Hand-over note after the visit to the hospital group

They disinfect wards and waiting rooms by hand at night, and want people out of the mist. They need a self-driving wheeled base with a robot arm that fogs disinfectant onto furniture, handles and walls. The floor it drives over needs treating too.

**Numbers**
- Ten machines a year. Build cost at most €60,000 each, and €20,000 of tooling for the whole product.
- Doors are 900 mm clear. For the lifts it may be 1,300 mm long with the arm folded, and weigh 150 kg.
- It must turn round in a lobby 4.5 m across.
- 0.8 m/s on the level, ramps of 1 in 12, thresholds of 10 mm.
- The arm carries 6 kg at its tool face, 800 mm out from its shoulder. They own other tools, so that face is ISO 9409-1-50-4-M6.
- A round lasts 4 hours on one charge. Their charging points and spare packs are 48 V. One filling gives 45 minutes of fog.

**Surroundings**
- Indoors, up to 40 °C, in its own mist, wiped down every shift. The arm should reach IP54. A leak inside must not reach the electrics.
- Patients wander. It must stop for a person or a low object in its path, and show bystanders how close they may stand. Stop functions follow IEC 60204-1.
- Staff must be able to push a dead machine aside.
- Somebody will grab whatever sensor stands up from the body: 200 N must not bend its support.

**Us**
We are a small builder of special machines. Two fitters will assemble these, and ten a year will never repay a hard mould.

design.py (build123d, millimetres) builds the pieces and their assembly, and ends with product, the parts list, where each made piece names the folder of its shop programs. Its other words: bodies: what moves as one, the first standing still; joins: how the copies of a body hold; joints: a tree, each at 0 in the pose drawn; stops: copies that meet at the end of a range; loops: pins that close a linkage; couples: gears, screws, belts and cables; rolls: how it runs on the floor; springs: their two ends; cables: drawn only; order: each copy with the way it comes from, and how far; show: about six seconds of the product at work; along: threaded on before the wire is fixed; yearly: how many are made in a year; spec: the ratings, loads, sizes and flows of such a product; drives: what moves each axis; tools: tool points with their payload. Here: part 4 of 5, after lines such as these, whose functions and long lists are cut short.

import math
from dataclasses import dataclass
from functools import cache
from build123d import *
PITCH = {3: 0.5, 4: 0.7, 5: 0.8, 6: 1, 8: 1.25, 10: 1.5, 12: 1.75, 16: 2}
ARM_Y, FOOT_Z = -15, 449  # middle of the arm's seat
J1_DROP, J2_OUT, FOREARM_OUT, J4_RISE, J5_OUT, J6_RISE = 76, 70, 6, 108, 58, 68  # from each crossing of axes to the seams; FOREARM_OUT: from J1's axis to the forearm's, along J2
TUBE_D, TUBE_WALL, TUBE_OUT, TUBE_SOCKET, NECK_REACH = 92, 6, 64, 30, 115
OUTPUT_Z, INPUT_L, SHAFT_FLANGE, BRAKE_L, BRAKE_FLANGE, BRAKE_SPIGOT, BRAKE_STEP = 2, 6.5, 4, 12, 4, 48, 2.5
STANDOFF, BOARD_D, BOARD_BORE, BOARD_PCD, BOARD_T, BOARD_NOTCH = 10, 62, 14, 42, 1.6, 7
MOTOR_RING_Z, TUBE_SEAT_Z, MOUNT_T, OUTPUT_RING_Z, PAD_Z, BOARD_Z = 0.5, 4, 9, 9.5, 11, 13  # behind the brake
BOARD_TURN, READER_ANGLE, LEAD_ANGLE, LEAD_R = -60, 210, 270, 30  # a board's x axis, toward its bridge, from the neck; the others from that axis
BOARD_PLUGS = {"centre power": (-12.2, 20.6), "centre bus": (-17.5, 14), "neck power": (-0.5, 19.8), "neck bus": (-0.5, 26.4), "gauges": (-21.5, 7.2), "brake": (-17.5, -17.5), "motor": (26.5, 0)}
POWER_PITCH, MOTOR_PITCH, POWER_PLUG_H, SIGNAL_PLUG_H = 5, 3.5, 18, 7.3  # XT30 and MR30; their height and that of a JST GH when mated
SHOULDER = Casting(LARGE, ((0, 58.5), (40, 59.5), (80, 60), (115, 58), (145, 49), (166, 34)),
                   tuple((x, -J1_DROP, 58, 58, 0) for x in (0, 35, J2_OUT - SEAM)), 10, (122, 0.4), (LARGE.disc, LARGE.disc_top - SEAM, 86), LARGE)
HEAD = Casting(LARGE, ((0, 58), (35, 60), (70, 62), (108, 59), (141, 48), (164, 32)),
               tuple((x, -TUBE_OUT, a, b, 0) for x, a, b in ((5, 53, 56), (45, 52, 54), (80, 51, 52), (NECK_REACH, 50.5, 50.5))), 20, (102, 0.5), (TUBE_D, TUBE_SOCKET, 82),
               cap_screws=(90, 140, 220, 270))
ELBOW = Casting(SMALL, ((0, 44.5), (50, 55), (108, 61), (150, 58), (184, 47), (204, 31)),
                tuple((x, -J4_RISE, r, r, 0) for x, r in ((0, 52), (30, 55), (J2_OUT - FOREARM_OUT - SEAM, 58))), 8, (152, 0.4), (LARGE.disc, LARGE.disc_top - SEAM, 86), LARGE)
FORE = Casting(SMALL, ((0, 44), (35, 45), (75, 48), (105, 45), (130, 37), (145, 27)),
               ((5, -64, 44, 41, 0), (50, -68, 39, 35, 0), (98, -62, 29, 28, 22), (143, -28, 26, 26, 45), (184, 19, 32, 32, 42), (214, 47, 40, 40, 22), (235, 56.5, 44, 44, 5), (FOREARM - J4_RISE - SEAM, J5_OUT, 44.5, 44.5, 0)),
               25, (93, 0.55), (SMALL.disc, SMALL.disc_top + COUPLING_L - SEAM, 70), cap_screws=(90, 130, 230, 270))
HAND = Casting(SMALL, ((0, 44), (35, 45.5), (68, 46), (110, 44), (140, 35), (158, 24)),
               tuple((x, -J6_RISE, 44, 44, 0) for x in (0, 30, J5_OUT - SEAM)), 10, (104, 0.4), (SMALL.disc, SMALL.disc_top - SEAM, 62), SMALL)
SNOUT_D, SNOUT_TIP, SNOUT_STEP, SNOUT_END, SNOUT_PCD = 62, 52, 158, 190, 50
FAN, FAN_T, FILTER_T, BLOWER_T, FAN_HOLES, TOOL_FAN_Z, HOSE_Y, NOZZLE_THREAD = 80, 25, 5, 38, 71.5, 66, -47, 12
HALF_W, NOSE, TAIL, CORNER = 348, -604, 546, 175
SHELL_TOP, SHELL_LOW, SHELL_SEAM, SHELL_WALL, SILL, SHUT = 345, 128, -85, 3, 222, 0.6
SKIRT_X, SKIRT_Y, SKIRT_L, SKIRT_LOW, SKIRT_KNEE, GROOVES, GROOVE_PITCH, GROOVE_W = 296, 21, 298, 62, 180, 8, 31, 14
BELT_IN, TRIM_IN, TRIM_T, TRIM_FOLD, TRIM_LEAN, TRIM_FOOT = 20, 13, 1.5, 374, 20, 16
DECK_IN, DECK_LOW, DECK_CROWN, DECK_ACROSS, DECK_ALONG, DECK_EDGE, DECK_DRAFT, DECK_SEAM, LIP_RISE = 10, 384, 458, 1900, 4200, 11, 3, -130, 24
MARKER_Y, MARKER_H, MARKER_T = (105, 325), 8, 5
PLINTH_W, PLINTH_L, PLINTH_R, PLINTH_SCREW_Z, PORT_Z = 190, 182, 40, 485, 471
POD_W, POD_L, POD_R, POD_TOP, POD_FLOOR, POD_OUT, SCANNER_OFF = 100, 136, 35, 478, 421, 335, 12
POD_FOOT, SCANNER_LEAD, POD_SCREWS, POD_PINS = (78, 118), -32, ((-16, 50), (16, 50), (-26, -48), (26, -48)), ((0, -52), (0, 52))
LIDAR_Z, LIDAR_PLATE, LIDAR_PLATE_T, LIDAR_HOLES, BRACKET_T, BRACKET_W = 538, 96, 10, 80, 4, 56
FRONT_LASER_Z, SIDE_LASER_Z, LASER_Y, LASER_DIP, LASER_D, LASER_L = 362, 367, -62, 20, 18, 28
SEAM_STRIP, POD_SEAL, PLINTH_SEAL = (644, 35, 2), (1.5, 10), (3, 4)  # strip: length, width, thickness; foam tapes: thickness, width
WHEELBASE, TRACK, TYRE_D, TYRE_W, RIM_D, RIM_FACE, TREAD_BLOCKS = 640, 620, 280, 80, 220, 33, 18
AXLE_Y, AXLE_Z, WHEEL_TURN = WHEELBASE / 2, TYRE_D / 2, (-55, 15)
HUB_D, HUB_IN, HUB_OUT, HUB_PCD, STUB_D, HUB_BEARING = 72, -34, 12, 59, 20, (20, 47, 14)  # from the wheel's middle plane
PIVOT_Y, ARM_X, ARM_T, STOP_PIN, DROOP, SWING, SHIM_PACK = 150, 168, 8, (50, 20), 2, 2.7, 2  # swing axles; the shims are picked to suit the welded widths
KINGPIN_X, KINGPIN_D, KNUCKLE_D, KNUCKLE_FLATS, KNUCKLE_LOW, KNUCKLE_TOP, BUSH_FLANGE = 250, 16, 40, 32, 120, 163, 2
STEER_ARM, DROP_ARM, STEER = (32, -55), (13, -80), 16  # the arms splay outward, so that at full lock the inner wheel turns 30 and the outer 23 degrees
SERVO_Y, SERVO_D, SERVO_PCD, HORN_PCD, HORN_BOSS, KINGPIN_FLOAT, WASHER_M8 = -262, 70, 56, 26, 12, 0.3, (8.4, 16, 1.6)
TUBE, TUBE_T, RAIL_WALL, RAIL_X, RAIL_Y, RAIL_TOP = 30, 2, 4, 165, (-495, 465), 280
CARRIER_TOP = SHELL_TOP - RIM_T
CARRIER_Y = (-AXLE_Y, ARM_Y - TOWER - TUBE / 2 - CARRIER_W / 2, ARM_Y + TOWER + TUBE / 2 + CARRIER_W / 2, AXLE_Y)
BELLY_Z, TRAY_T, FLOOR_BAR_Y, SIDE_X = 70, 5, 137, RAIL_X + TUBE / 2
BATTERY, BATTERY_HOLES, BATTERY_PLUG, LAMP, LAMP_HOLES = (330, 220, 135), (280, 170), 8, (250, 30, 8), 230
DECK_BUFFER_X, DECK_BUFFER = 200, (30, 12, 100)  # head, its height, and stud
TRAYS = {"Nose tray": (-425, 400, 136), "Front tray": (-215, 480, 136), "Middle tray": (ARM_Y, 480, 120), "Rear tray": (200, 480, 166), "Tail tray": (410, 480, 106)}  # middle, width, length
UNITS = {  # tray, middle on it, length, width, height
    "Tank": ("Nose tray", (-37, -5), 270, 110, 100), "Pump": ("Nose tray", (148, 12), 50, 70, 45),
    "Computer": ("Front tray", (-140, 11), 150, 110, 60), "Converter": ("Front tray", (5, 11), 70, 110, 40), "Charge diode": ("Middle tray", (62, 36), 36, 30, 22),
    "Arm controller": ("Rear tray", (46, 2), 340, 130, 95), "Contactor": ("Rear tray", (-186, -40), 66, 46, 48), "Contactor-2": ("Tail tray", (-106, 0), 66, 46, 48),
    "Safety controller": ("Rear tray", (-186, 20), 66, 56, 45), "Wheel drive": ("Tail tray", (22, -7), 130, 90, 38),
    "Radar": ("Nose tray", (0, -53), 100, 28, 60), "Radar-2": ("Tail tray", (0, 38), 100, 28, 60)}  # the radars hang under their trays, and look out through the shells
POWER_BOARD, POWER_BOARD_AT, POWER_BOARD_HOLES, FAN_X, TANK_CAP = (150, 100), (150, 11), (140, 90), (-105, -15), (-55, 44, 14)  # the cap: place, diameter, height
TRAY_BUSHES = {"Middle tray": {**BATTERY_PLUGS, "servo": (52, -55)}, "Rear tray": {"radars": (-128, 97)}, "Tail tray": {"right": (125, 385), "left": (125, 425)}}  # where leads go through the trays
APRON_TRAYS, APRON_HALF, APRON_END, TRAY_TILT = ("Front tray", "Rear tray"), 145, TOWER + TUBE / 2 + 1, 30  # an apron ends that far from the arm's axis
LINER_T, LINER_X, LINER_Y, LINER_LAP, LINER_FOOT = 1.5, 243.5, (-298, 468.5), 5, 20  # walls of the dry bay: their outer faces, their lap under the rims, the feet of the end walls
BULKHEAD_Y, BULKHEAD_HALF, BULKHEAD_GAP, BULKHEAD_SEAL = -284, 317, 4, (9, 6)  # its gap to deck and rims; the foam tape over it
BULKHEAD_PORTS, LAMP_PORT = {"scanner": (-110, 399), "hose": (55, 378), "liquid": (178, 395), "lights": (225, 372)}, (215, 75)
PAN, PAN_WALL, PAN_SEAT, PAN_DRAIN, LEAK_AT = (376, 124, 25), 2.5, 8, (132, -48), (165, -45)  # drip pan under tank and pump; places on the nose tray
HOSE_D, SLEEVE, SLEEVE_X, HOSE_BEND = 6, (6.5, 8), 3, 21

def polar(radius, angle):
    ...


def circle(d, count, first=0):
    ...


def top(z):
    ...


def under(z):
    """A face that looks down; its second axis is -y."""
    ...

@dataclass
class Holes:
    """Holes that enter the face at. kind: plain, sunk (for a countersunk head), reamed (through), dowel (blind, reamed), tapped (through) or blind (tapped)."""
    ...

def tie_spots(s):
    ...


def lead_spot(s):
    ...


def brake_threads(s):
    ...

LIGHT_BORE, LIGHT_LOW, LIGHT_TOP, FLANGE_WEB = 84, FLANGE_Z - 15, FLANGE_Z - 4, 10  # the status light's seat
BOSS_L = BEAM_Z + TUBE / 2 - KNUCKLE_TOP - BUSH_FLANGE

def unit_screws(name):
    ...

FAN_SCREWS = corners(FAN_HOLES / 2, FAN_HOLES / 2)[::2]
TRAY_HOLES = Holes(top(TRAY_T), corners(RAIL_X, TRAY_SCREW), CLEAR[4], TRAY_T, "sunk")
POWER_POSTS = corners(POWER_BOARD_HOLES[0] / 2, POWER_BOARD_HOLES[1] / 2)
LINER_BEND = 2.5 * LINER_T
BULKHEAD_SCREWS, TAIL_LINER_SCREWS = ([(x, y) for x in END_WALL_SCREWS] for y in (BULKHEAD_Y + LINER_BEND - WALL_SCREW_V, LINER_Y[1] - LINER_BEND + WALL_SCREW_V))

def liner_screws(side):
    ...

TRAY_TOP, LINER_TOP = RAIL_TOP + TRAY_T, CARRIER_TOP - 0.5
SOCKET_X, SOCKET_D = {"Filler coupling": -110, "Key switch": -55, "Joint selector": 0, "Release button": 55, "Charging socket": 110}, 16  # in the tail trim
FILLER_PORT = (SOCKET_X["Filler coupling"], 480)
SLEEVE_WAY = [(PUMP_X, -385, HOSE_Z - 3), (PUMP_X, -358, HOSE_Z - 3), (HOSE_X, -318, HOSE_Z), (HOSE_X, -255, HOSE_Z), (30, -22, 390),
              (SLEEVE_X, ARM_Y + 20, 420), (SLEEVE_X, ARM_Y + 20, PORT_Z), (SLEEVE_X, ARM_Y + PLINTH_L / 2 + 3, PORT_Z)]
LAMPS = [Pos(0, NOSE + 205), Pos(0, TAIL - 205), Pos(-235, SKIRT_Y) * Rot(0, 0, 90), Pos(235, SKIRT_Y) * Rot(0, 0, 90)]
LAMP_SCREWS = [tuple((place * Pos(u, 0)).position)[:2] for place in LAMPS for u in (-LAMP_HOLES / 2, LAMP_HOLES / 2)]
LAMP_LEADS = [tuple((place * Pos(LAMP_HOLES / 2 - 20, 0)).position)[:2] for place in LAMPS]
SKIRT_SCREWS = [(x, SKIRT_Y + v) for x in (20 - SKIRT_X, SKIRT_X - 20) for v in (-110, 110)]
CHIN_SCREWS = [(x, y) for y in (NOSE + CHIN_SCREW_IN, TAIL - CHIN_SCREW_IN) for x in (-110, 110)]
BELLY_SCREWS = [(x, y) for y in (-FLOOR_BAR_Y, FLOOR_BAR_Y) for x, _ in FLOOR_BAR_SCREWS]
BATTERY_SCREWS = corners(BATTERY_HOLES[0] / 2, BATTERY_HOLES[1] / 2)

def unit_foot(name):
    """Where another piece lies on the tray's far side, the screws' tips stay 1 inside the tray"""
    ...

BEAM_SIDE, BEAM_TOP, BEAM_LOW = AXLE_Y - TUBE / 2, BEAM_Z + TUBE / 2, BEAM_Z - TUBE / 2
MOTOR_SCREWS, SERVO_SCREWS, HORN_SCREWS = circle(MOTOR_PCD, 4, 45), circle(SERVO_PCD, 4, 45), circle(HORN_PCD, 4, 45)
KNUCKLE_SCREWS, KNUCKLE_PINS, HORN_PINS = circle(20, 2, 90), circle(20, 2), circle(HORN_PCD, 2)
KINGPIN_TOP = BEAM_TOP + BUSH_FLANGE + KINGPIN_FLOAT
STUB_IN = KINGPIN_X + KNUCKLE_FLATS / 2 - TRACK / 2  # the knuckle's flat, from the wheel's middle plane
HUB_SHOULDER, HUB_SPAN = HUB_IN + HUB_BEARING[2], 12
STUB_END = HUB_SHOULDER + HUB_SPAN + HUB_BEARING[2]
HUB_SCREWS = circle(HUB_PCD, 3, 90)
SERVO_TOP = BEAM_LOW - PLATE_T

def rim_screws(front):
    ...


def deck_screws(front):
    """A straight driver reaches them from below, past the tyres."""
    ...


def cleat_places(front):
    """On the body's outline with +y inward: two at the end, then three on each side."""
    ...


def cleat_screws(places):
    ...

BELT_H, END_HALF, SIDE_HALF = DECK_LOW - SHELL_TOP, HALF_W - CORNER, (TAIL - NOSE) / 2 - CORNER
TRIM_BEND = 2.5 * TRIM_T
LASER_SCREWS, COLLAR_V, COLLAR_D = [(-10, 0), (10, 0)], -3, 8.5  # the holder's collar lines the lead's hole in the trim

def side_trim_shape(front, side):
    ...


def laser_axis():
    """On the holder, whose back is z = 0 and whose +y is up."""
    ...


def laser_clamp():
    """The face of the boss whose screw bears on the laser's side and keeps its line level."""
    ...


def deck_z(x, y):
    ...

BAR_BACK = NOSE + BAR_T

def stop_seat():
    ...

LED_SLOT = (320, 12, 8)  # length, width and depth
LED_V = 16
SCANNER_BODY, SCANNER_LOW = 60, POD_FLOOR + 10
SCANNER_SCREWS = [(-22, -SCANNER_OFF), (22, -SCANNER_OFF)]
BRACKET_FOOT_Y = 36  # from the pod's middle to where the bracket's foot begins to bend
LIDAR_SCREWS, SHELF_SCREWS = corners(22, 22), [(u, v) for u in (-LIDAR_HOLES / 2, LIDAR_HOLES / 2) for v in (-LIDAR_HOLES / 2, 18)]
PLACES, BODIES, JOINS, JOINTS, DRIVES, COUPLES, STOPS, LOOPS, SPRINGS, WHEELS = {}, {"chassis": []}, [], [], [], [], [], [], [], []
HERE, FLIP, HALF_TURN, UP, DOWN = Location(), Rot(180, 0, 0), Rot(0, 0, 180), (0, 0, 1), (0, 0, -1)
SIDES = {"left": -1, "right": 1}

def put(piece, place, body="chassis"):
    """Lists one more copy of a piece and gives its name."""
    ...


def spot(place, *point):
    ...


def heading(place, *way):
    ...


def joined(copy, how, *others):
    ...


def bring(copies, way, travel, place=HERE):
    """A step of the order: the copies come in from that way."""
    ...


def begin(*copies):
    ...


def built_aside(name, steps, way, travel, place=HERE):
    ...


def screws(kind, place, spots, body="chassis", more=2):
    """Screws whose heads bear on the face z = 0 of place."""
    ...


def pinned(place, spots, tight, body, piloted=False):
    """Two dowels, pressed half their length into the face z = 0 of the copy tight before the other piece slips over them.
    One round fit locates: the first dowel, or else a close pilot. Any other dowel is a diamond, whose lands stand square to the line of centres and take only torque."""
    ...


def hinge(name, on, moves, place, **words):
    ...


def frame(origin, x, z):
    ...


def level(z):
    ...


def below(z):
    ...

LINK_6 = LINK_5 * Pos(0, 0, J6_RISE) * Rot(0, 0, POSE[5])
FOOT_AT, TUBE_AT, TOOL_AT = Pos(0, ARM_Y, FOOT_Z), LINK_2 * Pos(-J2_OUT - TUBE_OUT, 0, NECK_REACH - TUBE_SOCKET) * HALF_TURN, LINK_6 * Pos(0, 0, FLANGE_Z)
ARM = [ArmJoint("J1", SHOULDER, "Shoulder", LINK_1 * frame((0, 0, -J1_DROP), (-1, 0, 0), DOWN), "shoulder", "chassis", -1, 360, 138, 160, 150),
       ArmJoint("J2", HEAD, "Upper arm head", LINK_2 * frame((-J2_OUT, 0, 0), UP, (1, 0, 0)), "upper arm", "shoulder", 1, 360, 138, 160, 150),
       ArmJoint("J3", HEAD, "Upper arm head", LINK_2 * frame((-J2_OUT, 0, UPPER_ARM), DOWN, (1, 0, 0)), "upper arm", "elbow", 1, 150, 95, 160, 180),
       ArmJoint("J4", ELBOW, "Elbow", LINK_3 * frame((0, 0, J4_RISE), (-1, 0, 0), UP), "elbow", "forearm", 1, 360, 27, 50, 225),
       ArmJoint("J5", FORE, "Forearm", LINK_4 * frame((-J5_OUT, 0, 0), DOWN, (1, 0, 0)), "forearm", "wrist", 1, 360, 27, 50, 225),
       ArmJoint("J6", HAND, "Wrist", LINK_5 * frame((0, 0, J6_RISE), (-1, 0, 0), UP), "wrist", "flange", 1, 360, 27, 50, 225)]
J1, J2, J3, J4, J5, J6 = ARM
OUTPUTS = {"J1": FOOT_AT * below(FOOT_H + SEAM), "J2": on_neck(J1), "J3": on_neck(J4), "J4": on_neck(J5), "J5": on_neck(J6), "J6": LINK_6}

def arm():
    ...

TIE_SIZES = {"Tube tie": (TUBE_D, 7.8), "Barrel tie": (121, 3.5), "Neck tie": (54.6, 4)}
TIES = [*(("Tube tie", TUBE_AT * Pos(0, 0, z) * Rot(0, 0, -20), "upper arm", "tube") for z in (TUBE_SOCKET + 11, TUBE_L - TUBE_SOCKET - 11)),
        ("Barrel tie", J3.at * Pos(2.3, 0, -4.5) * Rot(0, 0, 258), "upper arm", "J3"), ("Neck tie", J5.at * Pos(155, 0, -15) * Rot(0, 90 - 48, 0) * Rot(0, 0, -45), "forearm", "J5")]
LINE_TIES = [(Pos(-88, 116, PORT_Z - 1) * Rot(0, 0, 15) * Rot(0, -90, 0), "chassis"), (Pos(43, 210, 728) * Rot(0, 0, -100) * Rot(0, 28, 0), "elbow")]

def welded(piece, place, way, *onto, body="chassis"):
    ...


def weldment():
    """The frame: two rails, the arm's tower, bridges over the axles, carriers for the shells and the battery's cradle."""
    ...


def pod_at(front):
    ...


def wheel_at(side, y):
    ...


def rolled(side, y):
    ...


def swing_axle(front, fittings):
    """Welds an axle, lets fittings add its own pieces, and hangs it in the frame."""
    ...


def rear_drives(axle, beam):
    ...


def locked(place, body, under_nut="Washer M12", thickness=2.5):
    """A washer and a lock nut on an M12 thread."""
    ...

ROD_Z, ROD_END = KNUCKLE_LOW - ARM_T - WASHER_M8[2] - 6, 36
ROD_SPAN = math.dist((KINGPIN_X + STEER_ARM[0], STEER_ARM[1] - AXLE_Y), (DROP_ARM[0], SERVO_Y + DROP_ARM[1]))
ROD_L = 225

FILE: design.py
def steering(axle, beam):
    servo = Pos(0, SERVO_Y)
    unit, drop = [put("Servo case", servo, axle), put("Servo output", servo, "drop arm")], put("Drop arm", servo * level(KNUCKLE_LOW - ARM_T), "drop arm")
    steps = [welded("Servo plate", servo * level(SERVO_TOP), DOWN, beam, body=axle)[1], bring(unit, DOWN, 20), screws("Cap screw M6x16", servo * level(BEAM_LOW), SERVO_SCREWS, axle),
             *built_aside("dowelled drop arm", [begin(drop), pinned(servo * level(KNUCKLE_LOW), HORN_PINS, drop, "drop arm")], DOWN, 20), screws("Cap screw M5x16", servo * below(KNUCKLE_LOW - ARM_T), HORN_SCREWS, "drop arm")]
    hinge("steering", axle, "drop arm", servo * level(KNUCKLE_LOW), range=[-STEER, STEER])
    DRIVES.append({"joint": "steering", "by": unit, "rated": 20, "peak": 40, "speed": 60, "brake": False})
    for word, side in SIDES.items():
        pin, at, knuckle, wheel, rod = Pos(side * KINGPIN_X, -AXLE_Y), wheel_at(side, -AXLE_Y), f"{word} knuckle", f"{word} front wheel", f"{word} tie rod"
        boss, step = welded("Kingpin boss", pin * level(BEAM_TOP - BOSS_L), (side, 0, 0), beam, body=axle)
        steps += [step, *(bring(joined(put("Kingpin bush", end, axle), "press", boss), UP, 20, end) for end in (pin * level(BEAM_TOP), pin * below(BEAM_TOP - BOSS_L)))]
        lever = put("Steering arm", pin * (level(KNUCKLE_LOW - ARM_T) if side > 0 else level(KNUCKLE_LOW) * Rot(0, 180, 0)), knuckle)
        hub, seats = put("Front hub", rolled(side, -AXLE_Y), wheel), [at * level(HUB_IN), at * level(HUB_SHOULDER + HUB_SPAN)]
        inner, outer = ([put("Hub bearing inner ring", seat, knuckle), joined(put("Hub bearing outer ring", seat, wheel), "press", hub)] for seat in seats)
        steps += [bring(put("Knuckle", pin, knuckle), DOWN, 90), *locked(pin * level(KINGPIN_TOP), knuckle),
                  *built_aside(f"{word} steering arm", [begin(lever), pinned(pin * level(KNUCKLE_LOW), KNUCKLE_PINS, lever, knuckle)], DOWN, 20),
                  screws("Cap screw M6x16", pin * below(KNUCKLE_LOW - ARM_T), KNUCKLE_SCREWS, knuckle), bring(put("Stub axle", at, knuckle), UP, 60, at), *locked(at * below(STUB_IN - KNUCKLE_FLATS), knuckle),
                  *built_aside(f"{word} hub", [begin(hub), bring(inner, DOWN, 20, at), bring(put("Hub spacer", at * level(HUB_SHOULDER), knuckle), UP, 40, at), bring(outer, UP, 25, at)], UP, 70, at),
                  *locked(at * level(STUB_END), knuckle, "Thick washer M12", 6)]
        near, far = Vector(side * DROP_ARM[0], SERVO_Y + DROP_ARM[1], ROD_Z), Vector(side * (KINGPIN_X + STEER_ARM[0]), STEER_ARM[1] - AXLE_Y, ROD_Z)
        ends, link = [(frame(near, far - near, UP), "drop arm"), (frame(far, near - far, UP), knuckle)], []
        for eye, body in ends:
            link += [bring(put("Thin nut M8", eye * frame((ROD_END, 0, 0), (0, 1, 0), (1, 0, 0)), rod), (-1, 0, 0), 25, eye), bring([put("Rod end", eye, rod), put("Rod end ball", eye, body)], (-1, 0, 0), 25, eye)]
        steps += built_aside(rod, [begin(put("Tie rod", ends[0][0] * frame(((ROD_SPAN + ROD_L) / 2, 0, 0), (0, 1, 0), (1, 0, 0)), rod)), *link], DOWN, 20)
        for eye, body in ends:
            steps += [bring(put("Washer M8", eye * level(6), body), (0, -1, 0), 30), screws("Cap screw M8x25", eye * below(-6), [(0, 0)], body)]
        hinge(knuckle, axle, knuckle, pin * level(KNUCKLE_TOP))
        hinge(rod, "drop arm", rod, ends[0][0])
        hinge(wheel, knuckle, wheel, wheel_at(1, -AXLE_Y) * Pos(0, 0, (side - 1) * TRACK / 2))
        LOOPS.append({"between": [rod, knuckle], "at": spot(ends[1][0], 0, 0, 0), "axis": list(UP)})
    return steps


def unit_at(name):
    tray, at, *_ = UNITS[name]
    place = Pos(at[0], TRAYS[tray][0] + at[1])
    return place * level(RAIL_TOP) * Rot(0, 180, 0) if "Radar" in name else place * level(TRAY_TOP + (PAN_SEAT if tray == "Nose tray" else 0))


POWER_AT, PAN_AT = Pos(POWER_BOARD_AT[0], TRAYS["Front tray"][0] + POWER_BOARD_AT[1], TRAY_TOP + STANDOFF), Pos(0, TRAYS["Nose tray"][0], TRAY_TOP)
FANS = [Pos(x, TRAYS["Middle tray"][0], TRAY_TOP + FILTER_T) for x in FAN_X]


def fitted_unit(name):
    at = unit_at(name)
    path = {"Tank": [[0, 0, PAN[2] - PAN_SEAT + 1], [0, -200, 0]], "Arm controller": [[400, 0, 0]], "Wheel drive": [[0, 400, 0]]}.get(name, [heading(at, 0, 0, 20 if "Radar" in name else 180)])
    return [{"put": [put(name.split("-")[0], at)], "path": path}, screws("Cap screw M4x16" if name in ("Tank", "Pump") else "Cap screw M4x8", at * level(unit_foot(name)), unit_screws(name))]


def fitted_tray(name):
    """The middle tray is fitted out on the bench, and slides in under the arm's seat."""
    y = TRAYS[name][0]
    tray = put(name, Pos(0, y, RAIL_TOP))
    fastening, steps = screws("Sunk screw M4x10", Pos(0, y, TRAY_TOP), TRAY_HOLES.spots), []
    if name in TRAY_BUSHES:
        steps.append(bring([joined(put("Cable bush", Pos(*at, TRAY_TOP)), "press", tray) for at in TRAY_BUSHES[name].values()], UP, 10))
    if name == "Nose tray":
        pan = put("Drip pan", PAN_AT)
        steps += [bring(pan, UP, 22), bring(joined(put("Leak sensor", PAN_AT * Pos(*LEAK_AT, PAN_WALL)), "glue", pan), UP, 40)]
    steps += [step for unit, (on, *_) in UNITS.items() if on == name for step in fitted_unit(unit)]
    if name in APRON_TRAYS:  # tilted, so that the apron passes under a shell carrier
        away, (out, up) = math.copysign(1, y - ARM_Y), polar(47, TRAY_TILT)
        tilt = {"at": [0, ARM_Y + away * APRON_END, TRAY_TOP], "axis": [away, 0, 0], "angle": TRAY_TILT}
        return [{"put": [tray], "turn": tilt, "path": [[0, away * out, up], [600, 0, 0]]}, fastening, *steps]
    if name != "Middle tray":
        return [bring(tray, UP, 10), fastening, *steps]
    for at in FANS:
        steps += [bring(put("Fan filter", at * level(-FILTER_T)), UP, 60), bring(put("Fan", at), UP, 60), screws("Cap screw M4x35", at * level(FAN_T), FAN_SCREWS)]
    return [{"group": "middle tray", "steps": [begin(tray), *steps]}, {"put": ["@middle tray"], "path": [[0, 0, 3], [500, 0, 0]]}, fastening]


def wall_grommets(wall, *places):
    return [bring(joined(put("Wall grommet", at), "press", wall), UP, 10, at) for at in places]


def dry_bay():
    """Bulkhead and liners close the room over the trays."""
    bulkhead, tail = put("Bulkhead", Pos(0, BULKHEAD_Y + LINER_BEND, TRAY_TOP) * HALF_TURN), put("Tail liner", Pos(0, LINER_Y[1] - LINER_BEND, TRAY_TOP))
    steps = [bring(bulkhead, UP, 180), screws("Button screw M4x6", level(TRAY_TOP + LINER_T), BULKHEAD_SCREWS),
             *wall_grommets(bulkhead, *(frame((x, BULKHEAD_Y + LINER_T, z), (1, 0, 0), (0, 1, 0)) for x, z in BULKHEAD_PORTS.values())),
             bring(tail, (0, 1, 0), 60), screws("Button screw M4x6", level(TRAY_TOP + LINER_T), TAIL_LINER_SCREWS), *wall_grommets(tail, Pos(*FILLER_PORT, LINER_TOP))]
    for word, side in SIDES.items():
        liner = put(f"{word.capitalize()} liner", frame((side * (LINER_X - LINER_BEND), 0, RAIL_TOP - LINER_T), (0, -side, 0), UP))
        steps += [{"put": [liner], "path": [[0, 0, -2], [side * 130, 0, 0]]}, screws("Button screw M4x6", below(RAIL_TOP - LINER_T), [(x, -y) for x, y in liner_screws(side)])]
    return steps + wall_grommets(liner, Pos(*LAMP_PORT, RAIL_TOP))


def electrics():
    steps = [step for name in TRAYS for step in fitted_tray(name)]
    steps += [bring([put("Standoff", POWER_AT * Pos(u, v, -STANDOFF)) for u, v in POWER_POSTS], UP, 20), bring(put("Power board", POWER_AT), UP, 80), screws("Cap screw M3x6", POWER_AT * level(BOARD_T), POWER_POSTS)]
    belly = [begin(put("Belly tray", level(BELLY_Z))), bring([put("Floor lamp", place * level(BELLY_Z)) for place in LAMPS], DOWN, 20),
             screws("Button screw M4x12", below(BELLY_Z - LAMP[2]), [(u, -v) for u, v in LAMP_SCREWS])]
    return [*steps, *dry_bay(), *built_aside("belly", belly, DOWN, 40), screws("Cap screw M6x12", below(BELLY_Z), BELLY_SCREWS),
            bring(put("Battery", level(BELLY_Z + TRAY_T)), (1, 0, 0), 470), screws("Cap screw M6x12", below(BELLY_Z), BATTERY_SCREWS)]


def trim_at(side):
    return frame((side * (HALF_W - TRIM_IN - TRIM_BEND), 0, SHELL_TOP), (0, -side, 0), UP)


BAR_AT = frame((0, BAR_BACK, DECK_LOW), (1, 0, 0), (0, -1, 0))
LASERS = {"left": frame((TRIM_IN - HALF_W, LASER_Y, SIDE_LASER_Z), (0, -1, 0), (-1, 0, 0)), "right": frame((HALF_W - TRIM_IN, LASER_Y, SIDE_LASER_Z), (0, 1, 0), (1, 0, 0)),
          "front": frame((0, NOSE + TRIM_IN, FRONT_LASER_Z), (1, 0, 0), (0, -1, 0))}
SOCKETS = {name: frame((x, TAIL - TRIM_IN, SHELL_TOP + BELT_H / 2), (1, 0, 0), (0, 1, 0)) for name, x in SOCKET_X.items()}


def line_laser(at):
    holder, beam = put("Laser holder", at), at * laser_axis().location
    return [bring(holder, UP, 20, at), screws("Tapping screw 2.9x9.5", at * below(-TRIM_T), LASER_SCREWS), bring(joined(put("Line laser", beam * level(3)), "glue", holder), UP, 25, beam),
            screws("Tapping screw 2.9x9.5", at * laser_clamp().location, [(0, 0)])]


def bodywork():
    steps, rims = [], {}
    for front, word, at in ((True, "Front", Pos(0, NOSE)), (False, "Rear", Pos(0, TAIL) * HALF_TURN)):
        skin_ = put(f"{word} shell", HERE)
        rims[front], cleats = put(f"{word} rim", level(CARRIER_TOP)), cleat_places(front)
        bench = [begin(skin_), bring(joined(put("End panel", at), "glue", skin_), (0, 1, 0), 120, at), *(bring(joined(put("Shell cleat", place), "glue", skin_), (0, 1, 0), 30, place) for place in cleats),
                 bring(rims[front], UP, 20), screws("Tapping screw 4.2x16", level(SHELL_TOP), cleat_screws(cleats if front else cleats[2:]))]  # the rim holds the cleats in place while their glue cures
        steps += [*built_aside(f"{word.lower()} shell", bench, (0, -1, 0), 720, at), screws("Button screw M5x10", level(SHELL_TOP), rim_screws(front))]
    for at in (Pos(0, SKIRT_Y), Pos(0, SKIRT_Y) * HALF_TURN):
        steps.append(bring(put("Skirt", at), (1, 0, 0), 170, at))
    steps.append(screws("Tapping screw 4.2x16", below(BELLY_Z), [(u, -v) for u, v in SKIRT_SCREWS + CHIN_SCREWS]))
    for x, y in ((x, y) for y in CARRIER_Y for x in (-DECK_BUFFER_X, DECK_BUFFER_X)):  # set to the deck's height with a gauge, and locked
        buffer = [begin(put("Deck buffer", Pos(x, y, deck_z(x, y) - SHELL_WALL - 0.6 - (SEAM_STRIP[2] if y == CARRIER_Y[1] else 0)))), bring(put("Nut M6", Pos(x, y, CARRIER_TOP)), DOWN, 35)]
        steps += built_aside(f"deck buffer {len(PLACES['Deck buffer'])}", buffer, UP, 30)
    for word, side in SIDES.items():
        at, title = trim_at(side), word.capitalize()
        trim, lean = joined(put(f"{title} rear trim", at), "glue", rims[False]), at * side_trim_shape(False, side).places()[2]
        marker = joined(put("Side marker", lean * (level(-MARKER_T) if side < 0 else Rot(0, 180, 0))), "glue", trim)
        steps += [bring(joined(put(f"{title} front trim", at), "glue", rims[True]), UP, 70), *built_aside(f"{word} trim", [begin(trim), bring(marker, DOWN, 10, lean), *line_laser(LASERS[word])], UP, 70)]
    trim = joined(put("Nose trim", Pos(0, NOSE + TRIM_IN + TRIM_BEND, SHELL_TOP) * HALF_TURN), "glue", rims[True])
    bar = joined(put("Light bar", BAR_AT), "glue", trim)
    lamp = built_aside("light bar", [begin(bar), bring(joined(put("LED strip", BAR_AT), "glue", bar), DOWN, 15, BAR_AT)], UP, 60)
    steps += built_aside("nose trim", [begin(trim), *line_laser(LASERS["front"])], UP, 70)
    fitted = [step for name, at in SOCKETS.items() for step in (bring(put(name, at), UP, 35, at), bring(put("Panel nut", at * below(-TRIM_T)), DOWN, 35, at))]
    steps += built_aside("tail trim", [begin(joined(put("Tail trim", Pos(0, TAIL - TRIM_IN - TRIM_BEND, SHELL_TOP)), "glue", rims[False])), *fitted], UP, 70)
    steps += [screws("Tapping screw 4.2x16", level(SHELL_TOP + TRIM_T), cleat_screws(cleat_places(False)[:2])),
              bring(joined(put("Socket cap", SOCKETS["Charging socket"]), "press", "Charging socket-1"), (0, 1, 0), 15)]
    for front, word, y, turns in ((True, "Front", NOSE + CORNER, (180, 270)), (False, "Rear", TAIL - CORNER, (90, 0))):
        lid, seat = put(f"{word} deck", HERE), stop_seat().location
        parts = [begin(lid), bring([joined(put("Belt corner", Pos(side * END_HALF, y, SHELL_TOP) * Rot(0, 0, turn)), "glue", lid) for side, turn in zip((-1, 1), turns)], DOWN, 20)]
        if front:
            parts.append(bring([joined(put(strip, HERE), "glue", lid) for strip in ("Seam strip", "Bulkhead seal")], DOWN, 20))
        else:
            parts += [bring(put("Stop button", seat), UP, 20, seat), bring(put("Stop contacts", seat), DOWN, 20, seat)]
        steps += [*built_aside(f"{word.lower()} deck", parts, UP, 130), screws("Tapping screw 4.2x16", below(CARRIER_TOP), [(u, -v) for u, v in deck_screws(front)])]
    return steps + lamp


LIDAR_AT = pod_at(True) * Pos(0, -SCANNER_OFF, LIDAR_Z)


def sensors():
    steps = []
    for front in (True, False):
        at = pod_at(front)
        body = put("Front pod" if front else "Rear pod", at)
        bench = [begin(body), bring(joined(put("Pod seal", at if front else at * HALF_TURN), "glue", body), DOWN, 40), bring(put("Scanner", at * Pos(0, -SCANNER_OFF)), UP, 60),
                 screws("Cap screw M3x12", at * below(POD_FLOOR + 4), [(u, -v) for u, v in SCANNER_SCREWS])]
        steps += [*built_aside("front pod" if front else "rear pod", bench, UP, 50), screws("Cap screw M5x65", at * level(POD_TOP), POD_SCREWS[2:] if front else POD_SCREWS)]
    base = LIDAR_AT * level(-LIDAR_PLATE_T)
    mast = [begin(put("Lidar base", base)), bring([put("Lidar", LIDAR_AT), put("Lidar window", LIDAR_AT * level(28))], UP, 20), screws("Sunk screw M3x16", base * FLIP, LIDAR_SCREWS),
            bring(put("Lidar bracket", pod_at(True) * Pos(0, BRACKET_FOOT_Y, POD_TOP) * HALF_TURN), DOWN, 20), screws("Cap screw M4x12", base * below(-BRACKET_T), [(u, -v) for u, v in SHELF_SCREWS])]
    return [*steps, *built_aside("lidar", mast, UP, 60), screws("Cap screw M5x70", pod_at(True) * level(POD_TOP + BRACKET_T), POD_SCREWS[:2])]


def wheels():
    steps = []
    for end, y in (("front", -AXLE_Y), ("rear", AXLE_Y)):
        for word, side in SIDES.items():
            at, wheel = rolled(side, y), f"{word} {end} wheel"
            pair = [put("Wheel rim", at, wheel), put("Tyre", at, wheel)]
            steps += [bring(pair, UP, 100, at), screws("Cap screw M6x20", at * level(HUB_OUT + 9), HUB_SCREWS, wheel)]
            WHEELS.append([wheel, pair[1]])
    return steps


# Screws and nuts in metal that have no lock of their own go in with medium thread locker
ORDER = [*weldment(), *swing_axle(True, steering), *swing_axle(False, rear_drives), *electrics(), *bodywork(), *wheels(), *sensors(), *arm()]

# ---------------------------------------------------------------- cables and hoses

CABLE_BEND = 3.5  # diameters
BUS_D, BUS_FINISHES = 2.4, ("red rubber", "black rubber", "grey rubber")  # 48 V and its return, 1.5 mm2 each; five twisted cores for logic, brakes and CAN
GAUGE_D, GAUGE_R = 1.2, 3.3  # the gauges' lead, and how far from a joint's axis it runs
PLUG_FACE = BOARD_Z + BOARD_T
WIRE_Z = PLUG_FACE + POWER_PLUG_H - 2  # the wires leave the power plugs sideways
POWER_PLUGS = {"supply": (-64, 0), "computer": (-55, 39), "safety": (-35, 39), "lidar": (-21, 39), "drives": (-12, 39), "tool": (8, 39), "left laser": (28, 39), "floor lamps": (50, 39), "right laser": (64, 0),
               "leak": (64, 20), "tank": (64, -22), "brakes": (-55, -39), "light bar": (-34, -39), "fans": (-12, -39), "pump": (15, -39), "front laser": (45, -39)}  # on the power board


def fixed(*points, body="chassis"):
    return [(body, Vector(p)) for p in points]


def carried(body, place, *points):
    return [(body, (place * Pos(p)).position) for p in points]


def cable(d, points, finish="black rubber"):
    """Straight runs between the points, with a bend at each."""
    along = [(b - a).normalized() for (_, a), (_, b) in zip(points, points[1:])]
    room = [(b - a).length * (0.95 if k in (0, len(along) - 1) else 0.48) for k, ((_, a), (_, b)) in enumerate(zip(points, points[1:]))]
    through = [(*points[0], along[0])]
    for k, (body, corner) in enumerate(points[1:-1]):
        back = min(max(d, CABLE_BEND * d * math.tan(math.radians(along[k].get_angle(along[k + 1])) / 2)), room[k], room[k + 1])
        through += [(body, corner - along[k] * back, along[k]), (body, corner + along[k + 1] * back, along[k + 1])]
    return listed_cable(d, finish, [*through, (*points[-1], along[-1])])


def listed_cable(d, finish, through):
    return {"d": d, "finish": finish, "through": [[body, [round(v, 2) + 0 for v in point], [round(v, 4) + 0 for v in way]] for body, point, way in through]}


def three_abreast(d, way):
    """The points of three leads that follow one way in a bundle."""
    lanes, out = ([], [], []), Vector(1, 2, 3)
    for k, (body, point) in enumerate(way):
        along = sum(((b - a).normalized() for (_, a), (_, b) in zip(way[max(k - 1, 0):], way[max(k, 1):k + 2])), Vector()).normalized()
        out = (out - along * out.dot(along)).normalized()
        for n, lane in enumerate(lanes):
            lane.append((body, point + out.rotate(Axis((0, 0, 0), along), 120 * n) * 0.58 * d))
    return lanes


def from_plug(j, name):
    """Up from a signal plug of a joint's board."""
    return carried(j.host, j.back, (*BOARD_PLUGS[name], PLUG_FACE + SIGNAL_PLUG_H), (*BOARD_PLUGS[name], WIRE_Z))


def bus_plugs(j, side):
    x, y = BOARD_PLUGS[f"{side} power"]
    return [*(carried(j.host, j.back, (x + u, y, WIRE_Z)) for u in (POWER_PITCH / 2, -POWER_PITCH / 2)), from_plug(j, f"{side} bus")]


def through_centre(j):
    """The ends at one pair of plugs, and the way over the board's middle into the centre tube."""
    return bus_plugs(j, "centre"), carried(j.host, j.back, (0, 0, WIRE_Z), (0, 0, 0))


def to_neck(j):
    """The ends at the other pair, and the way past the board and the motor to the middle of the casting's neck."""
    ways = {SHOULDER: [(39.5, 29, -115), (42, 25, -88), (48, 0, -J1_DROP)], HEAD: [(47, 14, -116), (52, 4, -98), (80, 0, -TUBE_OUT)],
            ELBOW: [(35, 12, -J4_RISE), (37, 0, -J4_RISE)], FORE: [(34.5, 11, -88), *((x, 0, z) for x, z, *_ in FORE.neck[2:-2]), (232, 0, J5_OUT)],
            HAND: [(28.2, 20.6, -97), (37, 11, -82), (37, 0, -J6_RISE)]}
    return bus_plugs(j, "neck"), carried(j.host, j.back, (11, 11.5, WIRE_Z - 1), (25, 10, WIRE_Z - 2), (*polar(35, 28), PLUG_FACE + 4)) + carried(j.host, j.at, *ways[j.casting])


def bus(start, end):
    lanes = three_abreast(BUS_D, start[1] + end[1][::-1])
    return [cable(BUS_D, first + lane + last[::-1], finish) for first, lane, last, finish in zip(start[0], lanes, end[0], BUS_FINISHES)]

def gauge_lead(j):
    """A torsion-rated lead that runs straight through the centre tube beside the bus, 2.6 off the wall, and twists with it. A whole turn draws in less than 2 of the slack in its bow over the torque disc."""
    s, toward_plug = j.size, Vector(BOARD_PLUGS["gauges"]).normalized() * GAUGE_R
    end = carried(j.host, j.back, *((toward_plug.X, toward_plug.Y, z) for z in (0, WIRE_Z))) + from_plug(j, "gauges")[::-1]
    lane = (OUTPUTS[j.name].inverse() * Pos(end[0][1])).position
    angle = math.degrees(math.atan2(lane.Y, lane.X))
    pad = 360 / s.count * (round((angle - 150) * s.count / 360) + 0.5)  # on the foil, between two screws
    bow = ((s.window[0] - 1, pad, 0.9), (s.hub_pcd / 2, pad, 4.5), (13, pad, 4.5), (14, (pad + angle) / 2, 4.5), (12, angle, 4.5), (GAUGE_R, angle, 4.5), (GAUGE_R, angle, -8))
    return cable(GAUGE_D, carried(j.driven, OUTPUTS[j.name], *((*polar(r, a), s.disc_top + z) for r, a, z in bow)) + end, "grey rubber")


def joint_leads(j):
    """The motor's three wires (1.5 mm2 large, 0.75 small) and the brake's lead pass the board's edge and plug in on its face."""
    s, (x, y), edge = j.size, BOARD_PLUGS["motor"], polar(LEAD_R, LEAD_ANGLE)
    way = carried(j.host, j.back, (*lead_spot(s), s.stack_start + s.stack + s.winding - s.brake_end), (*lead_spot(s), 2), (*edge, BOARD_Z - 2), (*edge, WIRE_Z - 1))
    phases = [cable(s.wire, lane + carried(j.host, j.back, (x - 12, y + v - 3, WIRE_Z), (x, y + v, WIRE_Z)), f"{colour} rubber")
              for lane, v, colour in zip(three_abreast(s.wire, way), (-MOTOR_PITCH, 0, MOTOR_PITCH), ("yellow", "green", "blue"))]
    outside, angle = max(s.brake / 2 + 6, BOARD_D / 2 + 2), LEAD_ANGLE - 14
    brake = carried(j.host, j.back, (*polar(s.brake / 2, angle), -5), (*polar(outside, angle), -5), (*polar(BOARD_D / 2 + 1.5, angle), WIRE_Z - 3)) + from_plug(j, "brake")[::-1]
    return [*phases, cable(1.6, brake, "blue rubber"), gauge_lead(j)]


def outlet(name, height=362):
    """Up from a plug of the power board."""
    x, y, z = (POWER_AT * Pos(*POWER_PLUGS[name], BOARD_T + 8)).position
    return fixed((x, y, z), (x, y, height))


def on_unit(name, u, v, height=None):
    """A point of a unit: u and v count from -1 to 1 over its case; on its top if no height is given."""
    _, _, length, width, high = UNITS[name]
    return fixed((unit_at(name) * Pos(u * length / 2, v * width / 2, height or high)).position)


def onto(name, u, v, height):
    """Down from that height to a unit's top."""
    (_, point), = end = on_unit(name, u, v)
    return fixed((point.X, point.Y, height)) + end


def through_tray(tray, bush, start, end):
    return fixed(*((*TRAY_BUSHES[tray][bush], z) for z in (start, end)))


def through_bulkhead(port, u=0, v=0):
    """Forward out of the dry bay, that far off the grommet's middle."""
    x, z = BULKHEAD_PORTS[port]
    return fixed(*((x + u, BULKHEAD_Y + y, z + v) for y in (16, -16)))


def beside(points, u=0, v=0):
    return [(body, point + Vector(u, v)) for body, point in points]


def lamp_lead(k, side):
    """Up from a floor lamp through the belly."""
    x, y = LAMP_LEADS[k]
    return fixed((x + 1.6 * side, y, BELLY_Z), (x + 1.6 * side, y, BELLY_Z + 16))


def under_steering():
    """The front lamp's lead crosses behind the servo, and lies on the belly where the tie rod swings over it"""
    (x, y), behind, high, lying = LAMP_LEADS[0], SERVO_Y + SERVO_D / 2 + 7, BELLY_Z + 16, BELLY_Z + TRAY_T + 1.5
    return fixed((-120, behind, high), (x, behind, high), (x, SERVO_Y, lying), (x, y + 36, lying), (x, y + 22, high))


def laser_lead(name):
    return carried("chassis", LASERS[name], (0, 12, 17), (0, 6, 9), (0, COLLAR_V, 3.5), (0, COLLAR_V, -45))


def tool_lines():
    """The tool's cable and its hose, side by side from the arm's foot, through the ties, with a loop on the deck behind the plinth for J1 and J2, one for the elbow and one for the wrist."""
    toward, apart = Vector(-0.5, -0.8, 0.3), (HOSE_D + SLEEVE[1]) / 2

    def free(body, *points):
        return [(body, Vector(p), toward) for p in points]

    def tied(k, *along):
        name, place, body, _ = TIES[k]
        return [(body, (place * Pos(TIE_SIZES[name][0] / 2 + TIE_SIZES[name][1], 0, z)).position, Vector(heading(place, 1, 0, 0))) for z in along]

    def paired(k):
        place, body = LINE_TIES[k]
        return [(body, (place * Pos(0, 0, z)).position, Vector(heading(place, 1, 0, 0))) for z in (-6, 0, 6)]

    on_deck = [(x, y, deck_z(x, y) + 4) for x, y in ((70, 150), (140, 158), (172, 196), (138, 232), (60, 216), (-5, 170))]
    path = [*(("chassis", Vector(p), Vector(UP)) for p in (*((SLEEVE_X - apart / 2, ARM_Y + y, PORT_Z) for y in (42, 95, 106)), (16, 128, 466), *on_deck, (-48, 134, 466))), *paired(0),
            *free("chassis", (-150, 100, 482), (-185, 88, 511)), *free("upper arm", (-198, 72, 560), (-192, 85, 598)), *tied(0, -8, 0, 8), *tied(1, -8, 0, 8),
            *free("upper arm", (-180, 335, 690), (-200, 385, 692), (-198, 420, 712), (-165, 430, 778), (-110, 395, 812)), *tied(2, -12, -3, 4), *free("upper arm", (-33, 344, 817), (-40, 317, 822), (-47, 291, 788)),
            *free("elbow", (-46, 278, 728), (-28, 272, 683), (7, 260, 666), (38, 235, 685)), *paired(1), *free("elbow", (21, 185, 781)),
            *free("forearm", (-22, 182, 822)), *tied(3, 6, -6),
            *free("forearm", (-115, 205, 862), (-138, 240, 843), (-116, 250, 827), (-76, 258, 856), (-45, 268, 892), (5, 280, 900), (36, 245, 905)), *free("wrist", (38, 160, 938), (58, 70, 972)),
            *carried_out(TOOL_AT, (66, -3, -30), (66, 0, 6), (48, 0, 16), (30, 0, 16))]
    pair, last = ([], []), Vector(1, 0, 0)
    for k, (body, point, out) in enumerate(path):
        way = ((path[min(k + 1, len(path) - 1)][1] - point).normalized() if k < len(path) - 1 else Vector()) + ((point - path[k - 1][1]).normalized() if k else Vector())
        side = way.cross(out).normalized()
        last = side if side.dot(last) > 0 else -side
        for line, sign in zip(pair, (-1, 1)):
            line.append((body, point + last * (apart / 2 if k < 3 else 3.1) * sign, way.normalized()))
    starts = (outlet("tool", 400) + fixed((25, -135, 400), (-12, -30, 400), *((SLEEVE_X - apart, y, z) for _, y, z in SLEEVE_WAY[-3:-1])),
              onto("Pump", 0, 0, SLEEVE_WAY[0][2])[::-1] + fixed(*SLEEVE_WAY[1:-1]))
    ends = (carried("flange", TOOL_AT, (6, 3, 18), (6, 3, TOOL_FAN_Z)), carried("flange", TOOL_AT, (12, -6, 20), (0, HOSE_Y, 46), (0, HOSE_Y, 116), (0, 0, 116), (0, 0, SNOUT_END - 32)))
    lines = []
    for line, start, end, finish in zip(pair, starts, ends, ("black rubber", "#d8d4c8 rubber")):
        inside, drum = cable(HOSE_D, start + [line[0][:2]]), cable(HOSE_D, [line[-1][:2]] + end)
        lines.append({**inside, "finish": finish, "through": inside["through"][:-1] + listed_cable(HOSE_D, finish, line)["through"] + drum["through"][1:]})
    return lines


def carried_out(place, *points):
    return [("flange", point, Vector(heading(place, 1, 0, -1))) for _, point in carried("flange", place, *points)]


def battery_plug(name, height):
    """Up from one of the battery's plugs, through the middle tray."""
    return through_tray("Middle tray", name, BELLY_Z + TRAY_T + BATTERY[2] + BATTERY_PLUG, height)


def socket_lead(name, depth):
    return carried("chassis", SOCKETS[name], (0, 0, -depth), (0, 0, -55))


def scanner_lead(front):
    return carried("chassis", pod_at(front), (0, SCANNER_LEAD, SCANNER_LOW), (0, SCANNER_LEAD, 399))


STATUS_WAY = from_plug(J6, "centre bus") + through_centre(J6)[1] + carried("flange", LINK_6, (0, 0, LIGHT_LOW + 0.5), (25, 0, LIGHT_LOW + 2.5), (LIGHT_BORE / 2, 0, LIGHT_LOW + 2.5))

# Rails. The key switch turns the battery's outputs on. 48 V, 30 A fuse: through two contactors in series to the arm controller (15 A, 20 A fuse, chopper at 57 V) and the wheel drive (2 x 10 A,
#   and 5 A for the steering servo). 48 V, 10 A fuse: to the converter. 24 V, 12 A (10.2 A with all on): converter to the power board, with a self-resetting fuse for each branch, which holds
#   five sixths of its rating at 40 C: computer 3 A (1.9 A); lidar 1.5 A (0.7 A); safety 3 A (1.4 A: controller, scanners, radars, contactor and relay coils); brakes 3 A (1.9 A: six in the arm, two at the wheels);
#   logic of all drives 1.5 A; body fans 0.5 A; light bar 0.25 A; and behind its two stop relays floor lamps 2.5 A, blower 1.5 A, pump 1 A, lasers 0.25 A each. The side markers are reflectors.
# Charging. 48 V, 10 A fuse: from the capped socket through the charge diode, so that the battery never makes the socket live. The charger's plug bridges the socket's two pilot contacts;
#   the safety controller then keeps the wheel drive's torque off and its brakes shut.
# Arm. The 48 V pair and a five-core lead (24 V logic, 24 V brake line, return, CAN) run from the arm controller through the centre tubes from board to board; two pairs (24 V, CAN) go on to the
#   status ring. Each board drives its motor (17 A peak large, 7 A small) and reads its gauge bridge. It has two channels: the controller reads the motor's ring and makes the PWM; the monitor, with its
#   own regulator and CAN transceiver, reads the output's ring and switches the gate drivers' supply. They compare angles; either takes the torque off, shuts the brake and has the contactors dropped.
#   The logic stays on through every stop, so it counts the joint's turns; at switching off, with the brake closed, it stores the count.
# Base. The wheel drive feeds both gear motors (phases, encoder, brake and freewheel switch in one lead each) and the steering servo. The computer reads the lidar, whose port has a 24 V feed of its own,
#   sets the power board's switches, reads the tank's level through it, and talks to the safety controller, to the arm controller, and through it to the wheel drive.
# Stop. The stop button (two channels), both scanners and both radars go to the safety controller; the radars, 250 above the floor, see what lies under the scanners' plane. Each opens the power board's
#   two relays at once, which cut lamps, lasers, pump and blower, and has the drives ramp down. After a sensor's stop they stand under power, monitored in two channels (IEC 60204-1, category 2). After the
#   button's, or if they don't stand within 0.5 s, it takes the wheel drive's torque off and drops both contactors and both brake lines (category 1). It reads back contactors and relays before each start.
# Rescue. The red lever behind each rear wheel frees that wheel by hand, without power; its switch keeps the drive off. The arm's brakes have a line of their own: while the key-locked release button is
#   held, the one joint set on the selector opens its brake in pulses against its shorted motor, and the other five and the wheels stay braked.
# Liquid. Tank and pump stand in the drip pan ahead of the bulkhead; the tank is filled and emptied through the coupling at the rear by a hose outside the liners, and breathes under the floor. The pump
#   sends 50 ml/min through the pale hose to the nozzle, whose valve shuts when the pressure falls: 52 minutes of fog, in bursts, on a round of 4 hours. Inside the body that hose lies in a sleeve which
#   drains into the pan. The power board stops the pump at the low mark, or when the leak sensor is wet.
# Air. The fans draw through their filters from over the battery and keep the dry bay above the outside pressure; the air leaves by the slots at the rear axle and beside the bulkhead.
# Under the covers the leads are tied to the frame every 150 mm, and each ends in a keyed plug
CABLES = [
    cable(9, battery_plug("drives", 335) + fixed((-130, 0, 335), (-188, 60, 305)) + on_unit("Contactor", 0, -1, 20), "orange rubber"),
    cable(9, on_unit("Contactor", -0.6, 0) + fixed((-206, 160, 366), (-228, 350, 366), (-126, 410, 366)) + on_unit("Contactor-2", -0.6, 0), "orange rubber"),
    cable(9, on_unit("Contactor-2", 0.25, -0.4) + fixed((-98, 401, 366)) + on_unit("Arm controller", -0.85, 1, 81), "orange rubber"),
    cable(7, on_unit("Contactor-2", 0.25, 0.4) + fixed((-98, 419, 360)) + onto("Wheel drive", -0.8, 0.35, 360), "orange rubber"),
    cable(6, battery_plug("converter", 305) + fixed((33, -30, 305)) + on_unit("Converter", 0.8, 1, 20), "orange rubber"),
    cable(6, beside(socket_lead("Charging socket", 16), 3) + fixed((235, 440, 364), (235, 21, 364)) + onto("Charge diode", -0.6, 0, 364), "orange rubber"),
    cable(6, onto("Charge diode", 0.6, 0, 333)[::-1] + battery_plug("charge", 333)[::-1], "orange rubber"),
    cable(3, beside(socket_lead("Charging socket", 16), -4) + fixed((80, 455, 384), (-150, 295, 384)) + onto("Safety controller", 0.3, 0, 384)),
    cable(5, onto("Converter", 0.8, 0, 345)[::-1] + outlet("supply", 345)[::-1], "red rubber"),
    cable(3, socket_lead("Key switch", 28) + fixed((-30, 445, 402), (140, 290, 402)) + battery_plug("key", 402)[::-1]),
    cable(4, carried("chassis", stop_seat().location, (0, 0, -47), (0, 0, -70)) + fixed((-196, 234, 350)) + on_unit("Safety controller", -0.3, 0.5)),
    cable(4, on_unit("Safety controller", 0, -1, 25) + on_unit("Contactor", 0, 1, 25)),
    cable(4, on_unit("Safety controller", 0, 1, 25) + fixed((-186, 275, 310), (-106, 290, 310)) + on_unit("Contactor-2", 0, -1, 25)),
    cable(4, on_unit("Safety controller", 1, 0, 25) + on_unit("Arm controller", -1, 0.28, 25), "yellow rubber"),
    cable(4, onto("Safety controller", 0.88, 0.6, 352)[::-1] + fixed((-140, 295, 352)) + onto("Wheel drive", -0.8, -0.45, 352), "yellow rubber"),
    cable(3, socket_lead("Release button", 24) + fixed((35, 455, 391), (-150, 300, 391)) + onto("Safety controller", 0.88, 0.07, 391)),
    cable(4, socket_lead("Joint selector", 24) + fixed((63, 440, 364)) + on_unit("Arm controller", 0.1, 1, 79)),
    cable(4, outlet("drives", 357) + on_unit("Arm controller", 0.6, -1, 72), "red rubber"),
    cable(3, outlet("tank", 396) + through_bulkhead("liquid", 0, 1.8) + onto("Tank", 0.78, 0.27, 410)),
    cable(3, outlet("leak", 388) + through_bulkhead("liquid", 1.6, -1) + carried("chassis", PAN_AT * Pos(*LEAK_AT, PAN_WALL), (0, 0, 100), (0, 0, 12))),
    cable(4, outlet("computer") + onto("Computer", 0.6, 0.6, 362)),
    cable(3, outlet("lidar", 375) + onto("Computer", 0.88, -0.3, 375), "red rubber"),
    cable(4, outlet("safety", 352) + fixed((115, 32, 352), (-234, 32, 352), (-234, 190, 352)) + onto("Safety controller", -0.88, -0.2, 352)),
    cable(4, outlet("brakes", 347) + fixed((105, -200, 347), (105, 38, 347), (-228, 38, 347), (-228, 175, 347)) + onto("Safety controller", -0.88, -0.7, 347), "red rubber"),
    cable(5, on_unit("Computer", 0.3, 1, 36) + fixed((-117, 70, 321)) + on_unit("Arm controller", -0.9, -1, 36), "blue rubber"),
    cable(4, on_unit("Arm controller", -0.42, 1, 73) + fixed((-25, 350, 358)) + onto("Wheel drive", -0.38, -0.35, 358), "blue rubber"),
    cable(4, onto("Safety controller", 0.88, -0.5, 390)[::-1] + onto("Computer", 0.2, -0.5, 390), "blue rubber"),
    *(cable(7, on_unit("Wheel drive", 1, v, 24) + through_tray("Tail tray", word, 309, 235) + fixed((54 * SIDES[word], 405, AXLE_Z), (54 * SIDES[word], AXLE_Y + 30, AXLE_Z), body="rear axle"))
      for word, v in (("right", -0.4), ("left", 0.49))),
    cable(5, onto("Wheel drive", 0.46, -0.4, 388)[::-1] + through_tray("Middle tray", "servo", 388, 238) + fixed((52, -150, 238)) + fixed((70, -215, 200), (70, SERVO_Y, 155), (SERVO_D / 2, SERVO_Y, 155), body="front axle")),
    cable(3, outlet("floor lamps", 320) + fixed((*LAMP_PORT, 320), (*LAMP_PORT, 255), (236.6, 116, 215)) + lamp_lead(3, 1)[:1]),
    cable(3, lamp_lead(3, -1) + fixed((205, 190, 86), (120, 230, 86)) + lamp_lead(1, 1)[::-1]),
    cable(3, lamp_lead(1, -1) + fixed((-120, 230, 86), (-205, 190, 86)) + lamp_lead(2, 1)[::-1]),
    cable(3, lamp_lead(2, -1) + fixed((-205, -120, 86), (-205, -185, 86)) + under_steering() + lamp_lead(0, 0)[::-1]),
    cable(3, outlet("front laser", 372) + through_bulkhead("lights", 1.6) + fixed((226, -500, 362)) + laser_lead("front")[::-1]),
    cable(3, outlet("left laser", 369) + fixed((170, -145, 369), (-240, -140, 369)) + laser_lead("left")[::-1]), cable(3, outlet("right laser", 367) + laser_lead("right")[::-1]),
    cable(3, outlet("light bar", 372) + through_bulkhead("lights", -1.6) + carried("chassis", BAR_AT, (222, LED_V, -90), (140, LED_V, -40), (140, LED_V, LED_SLOT[2] - 4))),
    cable(3, outlet("pump", 393) + through_bulkhead("liquid", -1.6, -1) + onto("Pump", 0.7, 0.6, 380)),
    cable(3, outlet("fans", 322) + fixed((147, -200, 322), (147, -42, 322), (42, -42, 322), (42, -15, 302)) + carried("chassis", FANS[1], (FAN / 2, 0, 12))),
    cable(3, carried("chassis", FANS[1], (-FAN / 2, 20, 12)) + carried("chassis", FANS[0], (FAN / 2, 20, 12))),
    cable(4, scanner_lead(True) + fixed((-110, -350, 399)) + through_bulkhead("scanner")[::-1] + fixed((-145, -220, 399)) + onto("Safety controller", 0.3, -0.5, 399)),
    cable(4, scanner_lead(False) + fixed((-105, 270, 399)) + onto("Safety controller", 0.3, 0.5, 399)),
    *(cable(4, on_unit(radar, 0.4, -end, 40) + fixed((-20, 97 + 80 * end, 240)) + beside(through_tray("Rear tray", "radars", 240, TRAY_TOP + high), 0, 2.5 * end)
            + fixed((-136, 205, TRAY_TOP + high)) + on_unit("Safety controller", 1, -0.54, high), "yellow rubber") for radar, end, high in (("Radar", -1, 26), ("Radar-2", 1, 18))),
    cable(6, carried("chassis", LIDAR_AT, (-26, 45, 17), (-36, 63, 17)) + fixed((20, -275, 540), (17, -250, 500), (10, -180, PORT_Z), (0, -135, PORT_Z), (0, ARM_Y - 22, PORT_Z), (0, ARM_Y - 22, 410), (-83, -170, 385)) + onto("Computer", 0.76, -0.5, 385)),
    cable(8, socket_lead("Filler coupling", 28)[:1] + fixed((*FILLER_PORT, SHELL_TOP + BELT_H / 2), (*FILLER_PORT, 308), (-256, 480, 308), (-256, -350, 318), (-235, -430, 380)) + on_unit("Tank", -1, 0, 87), "#d8d4c8 rubber"),
    cable(8, on_unit("Tank", 1, 0, 17) + on_unit("Pump", -1, -0.49, 17), "#d8d4c8 rubber"),
    cable(4, carried("chassis", unit_at("Tank") * Pos(TANK_CAP[0], 0, UNITS["Tank"][4] + TANK_CAP[2]), (0, 0, 0), (0, 0, 15)) + fixed((-208, -395, 420), (-208, -395, 150)), "#d8d4c8 rubber"),
    cable(10, carried("chassis", PAN_AT * Pos(*PAN_DRAIN), (0, 0, -18), (0, 0, -70)) + fixed((160, -420, 150), (160, -420, BELLY_Z)), "#d8d4c8 rubber"),
    *bus(([on_unit("Arm controller", u, -1, 73) for u in (-0.25, -0.29, -0.27)], fixed((0, 100, 358), (0, ARM_Y, 358))), through_centre(J1)),
    *bus(to_neck(J1), through_centre(J2)), *bus(to_neck(J2), to_neck(J3)), *(lead for j, after in ((J3, J4), (J4, J5), (J5, J6)) for lead in bus(through_centre(j), to_neck(after))),
    *(cable(2, [(body, point + Vector(heading(LINK_6, 0, 0.8 * side, 0.6 * side))) for body, point in STATUS_WAY], finish) for side, finish in ((-1, "red rubber"), (1, "grey rubber"))),
    *(lead for j in ARM for lead in joint_leads(j)), *tool_lines(),
]

# ---------------------------------------------------------------- what the pieces are

ALU, HARD_ALU, SHEET_ALU, CAST_ALU = "aluminium 6061-T6", "aluminium 7075-T6", "aluminium 5052-H32", "aluminium A356"
STEEL, SHAFT_STEEL, STAINLESS = "structural steel S355", "steel C45", "stainless steel 304"
WHITE, GREY, BLACK, YELLOW_ZINC = "#f1f0ec paint", "#5b5a57 paint", "black paint", "yellow zinc steel"
STANDARDS = {"Cap": "ISO4762", "Sunk": "ISO10642", "Button": "ISO7380", "Tapping": "TAPPING"}


def made(material, finish, *names):
    return {name: {"folder": name.lower().replace(" ", "_"), "material": material, "finish": finish} for name in names}


def thread(d, start, end, male=False, pitch=None):
    return {"male": male, "d": d, "pitch": pitch or PITCH[d], "from": list(start), "to": list(end)}


def threads_of(holes):
    return [thread(holes.d, spot(place, 0, 0, 0), spot(place, 0, 0, -holes.depth)) for place in holes.places()]


def bought(name, material, finish, grams, *threads):
    return {"bought": name, "material": material, "finish": finish, "grams": grams, **({"threads": list(threads)} if threads else {})}


def standard_screw(head, size):
    """Countersunk, button and tapping screws stand in the fog, and are stainless."""
    return {"bought": f"{STANDARDS[head]} {size}", **({} if head == "Cap" else {"material": "stainless steel A2"})}


def cartridge_parts(s, gear, torque, motor, brake, grams):
    reducer, motor, brake = f"hollow strain wave reducer {gear}-100 with crossed roller bearing, {torque}", f"frameless brushless motor 48 V {motor}", f"spring-applied disc brake 24 V {brake}"
    parts = {"reducer housing": (reducer, "steel", "steel", threads_of(Holes(under(-s.back), tie_spots(s), 3, 10))),
             "reducer output": (reducer, "steel", "steel", threads_of(Holes(top(OUTPUT_Z), circle(s.hub_pcd, s.count), s.screw, 10))),
             "reducer input": (reducer, "steel", "steel", threads_of(Holes(under(-s.input_end), circle(s.input_pcd, 4), 3, 5.5))),
             "stator": (motor, "steel", "copper", []), "rotor": (motor, "steel", "blackened steel", []),
             "brake body": (brake, "steel", "zinc steel", threads_of(brake_threads(s))), "brake disc": (brake, "steel", "blackened steel", []),
             "gauge foil": (f"strain gauge bridge on foil, size {gear}", "PET", "#b8732a plastic", []), "seam seal": (f"foam face seal {s.seal[0]} x {s.seal[1]} x 1.5 with a PTFE skin", "EPDM foam", "#9a9a9a plastic", [])}
    return {f"{s.name} {part}": bought(name, material, finish, weight, *threads) for (part, (name, material, finish, threads)), weight in zip(parts.items(), grams)}


WHEEL, GEAR_MOTOR = "pneumatic wheel 280 x 80 on an 8 inch three-spoke rim", "brushless gear motor 48 V 250 W, 30:1, with encoder, spring brake 24 V 11 W and a detented freewheel lever with its switch"
THIN_BEARING = "ball bearing 6702, 15 x 21 x 4"
SERVO, ROD_END_NAME, LIDAR, STOP = "geared steering servo 48 V 20 N m with absolute encoder", "rod end M8 female", "3D lidar 24 V 16 W, 32 beams", "emergency stop button 22 mm, two channels"
PIECES = {
    **made(STEEL, BLACK, "Rail", "Cross tube", "Tower post", "Arm seat", "Shell carrier", "Spring bridge", "Carrier post", "Rail post", "Scanner post", "Scanner seat", "Side plate", "Floor bar",
           "Axle beam", "Swing arm", "Axle gusset", "Spring spigot", "Servo plate", "Kingpin boss", "Motor plate"),
    **made(STEEL, YELLOW_ZINC, "Drop arm", "Steering arm"), **made(SHAFT_STEEL, YELLOW_ZINC, "Knuckle"), **made(SHAFT_STEEL, "zinc steel", "Stub axle", "Hub spacer", "Rear hub"),
    **made("spring steel", "zinc steel", "Axle spring"), **made(STEEL, "zinc steel", "Lidar bracket"), **made(SHEET_ALU, "aluminium", *TRAYS, "Front rim", "Rear rim", "Left liner", "Right liner", "Tail liner", "Bulkhead"), **made(SHEET_ALU, BLACK, "Belly tray"),
    **made(CAST_ALU, WHITE, "Shoulder", "Upper arm head", "Elbow", "Forearm", "Wrist"), **made(STEEL, WHITE, "Arm foot"), **made(ALU, WHITE, "Tool flange"), **made(ALU, "black anodised aluminium", "Snout"),
    **made(ALU, "aluminium", "Arm tube", "Front hub", "Lidar base", "Coupling ring", "Board mount", "Large motor housing", "Small motor housing"), **made(STAINLESS, "steel", "Large centre tube", "Small centre tube"),
    **made(HARD_ALU, "aluminium", "Large torque disc", "Small torque disc"), **made(SHAFT_STEEL, "blackened steel", "Large rotor shaft", "Small rotor shaft"),
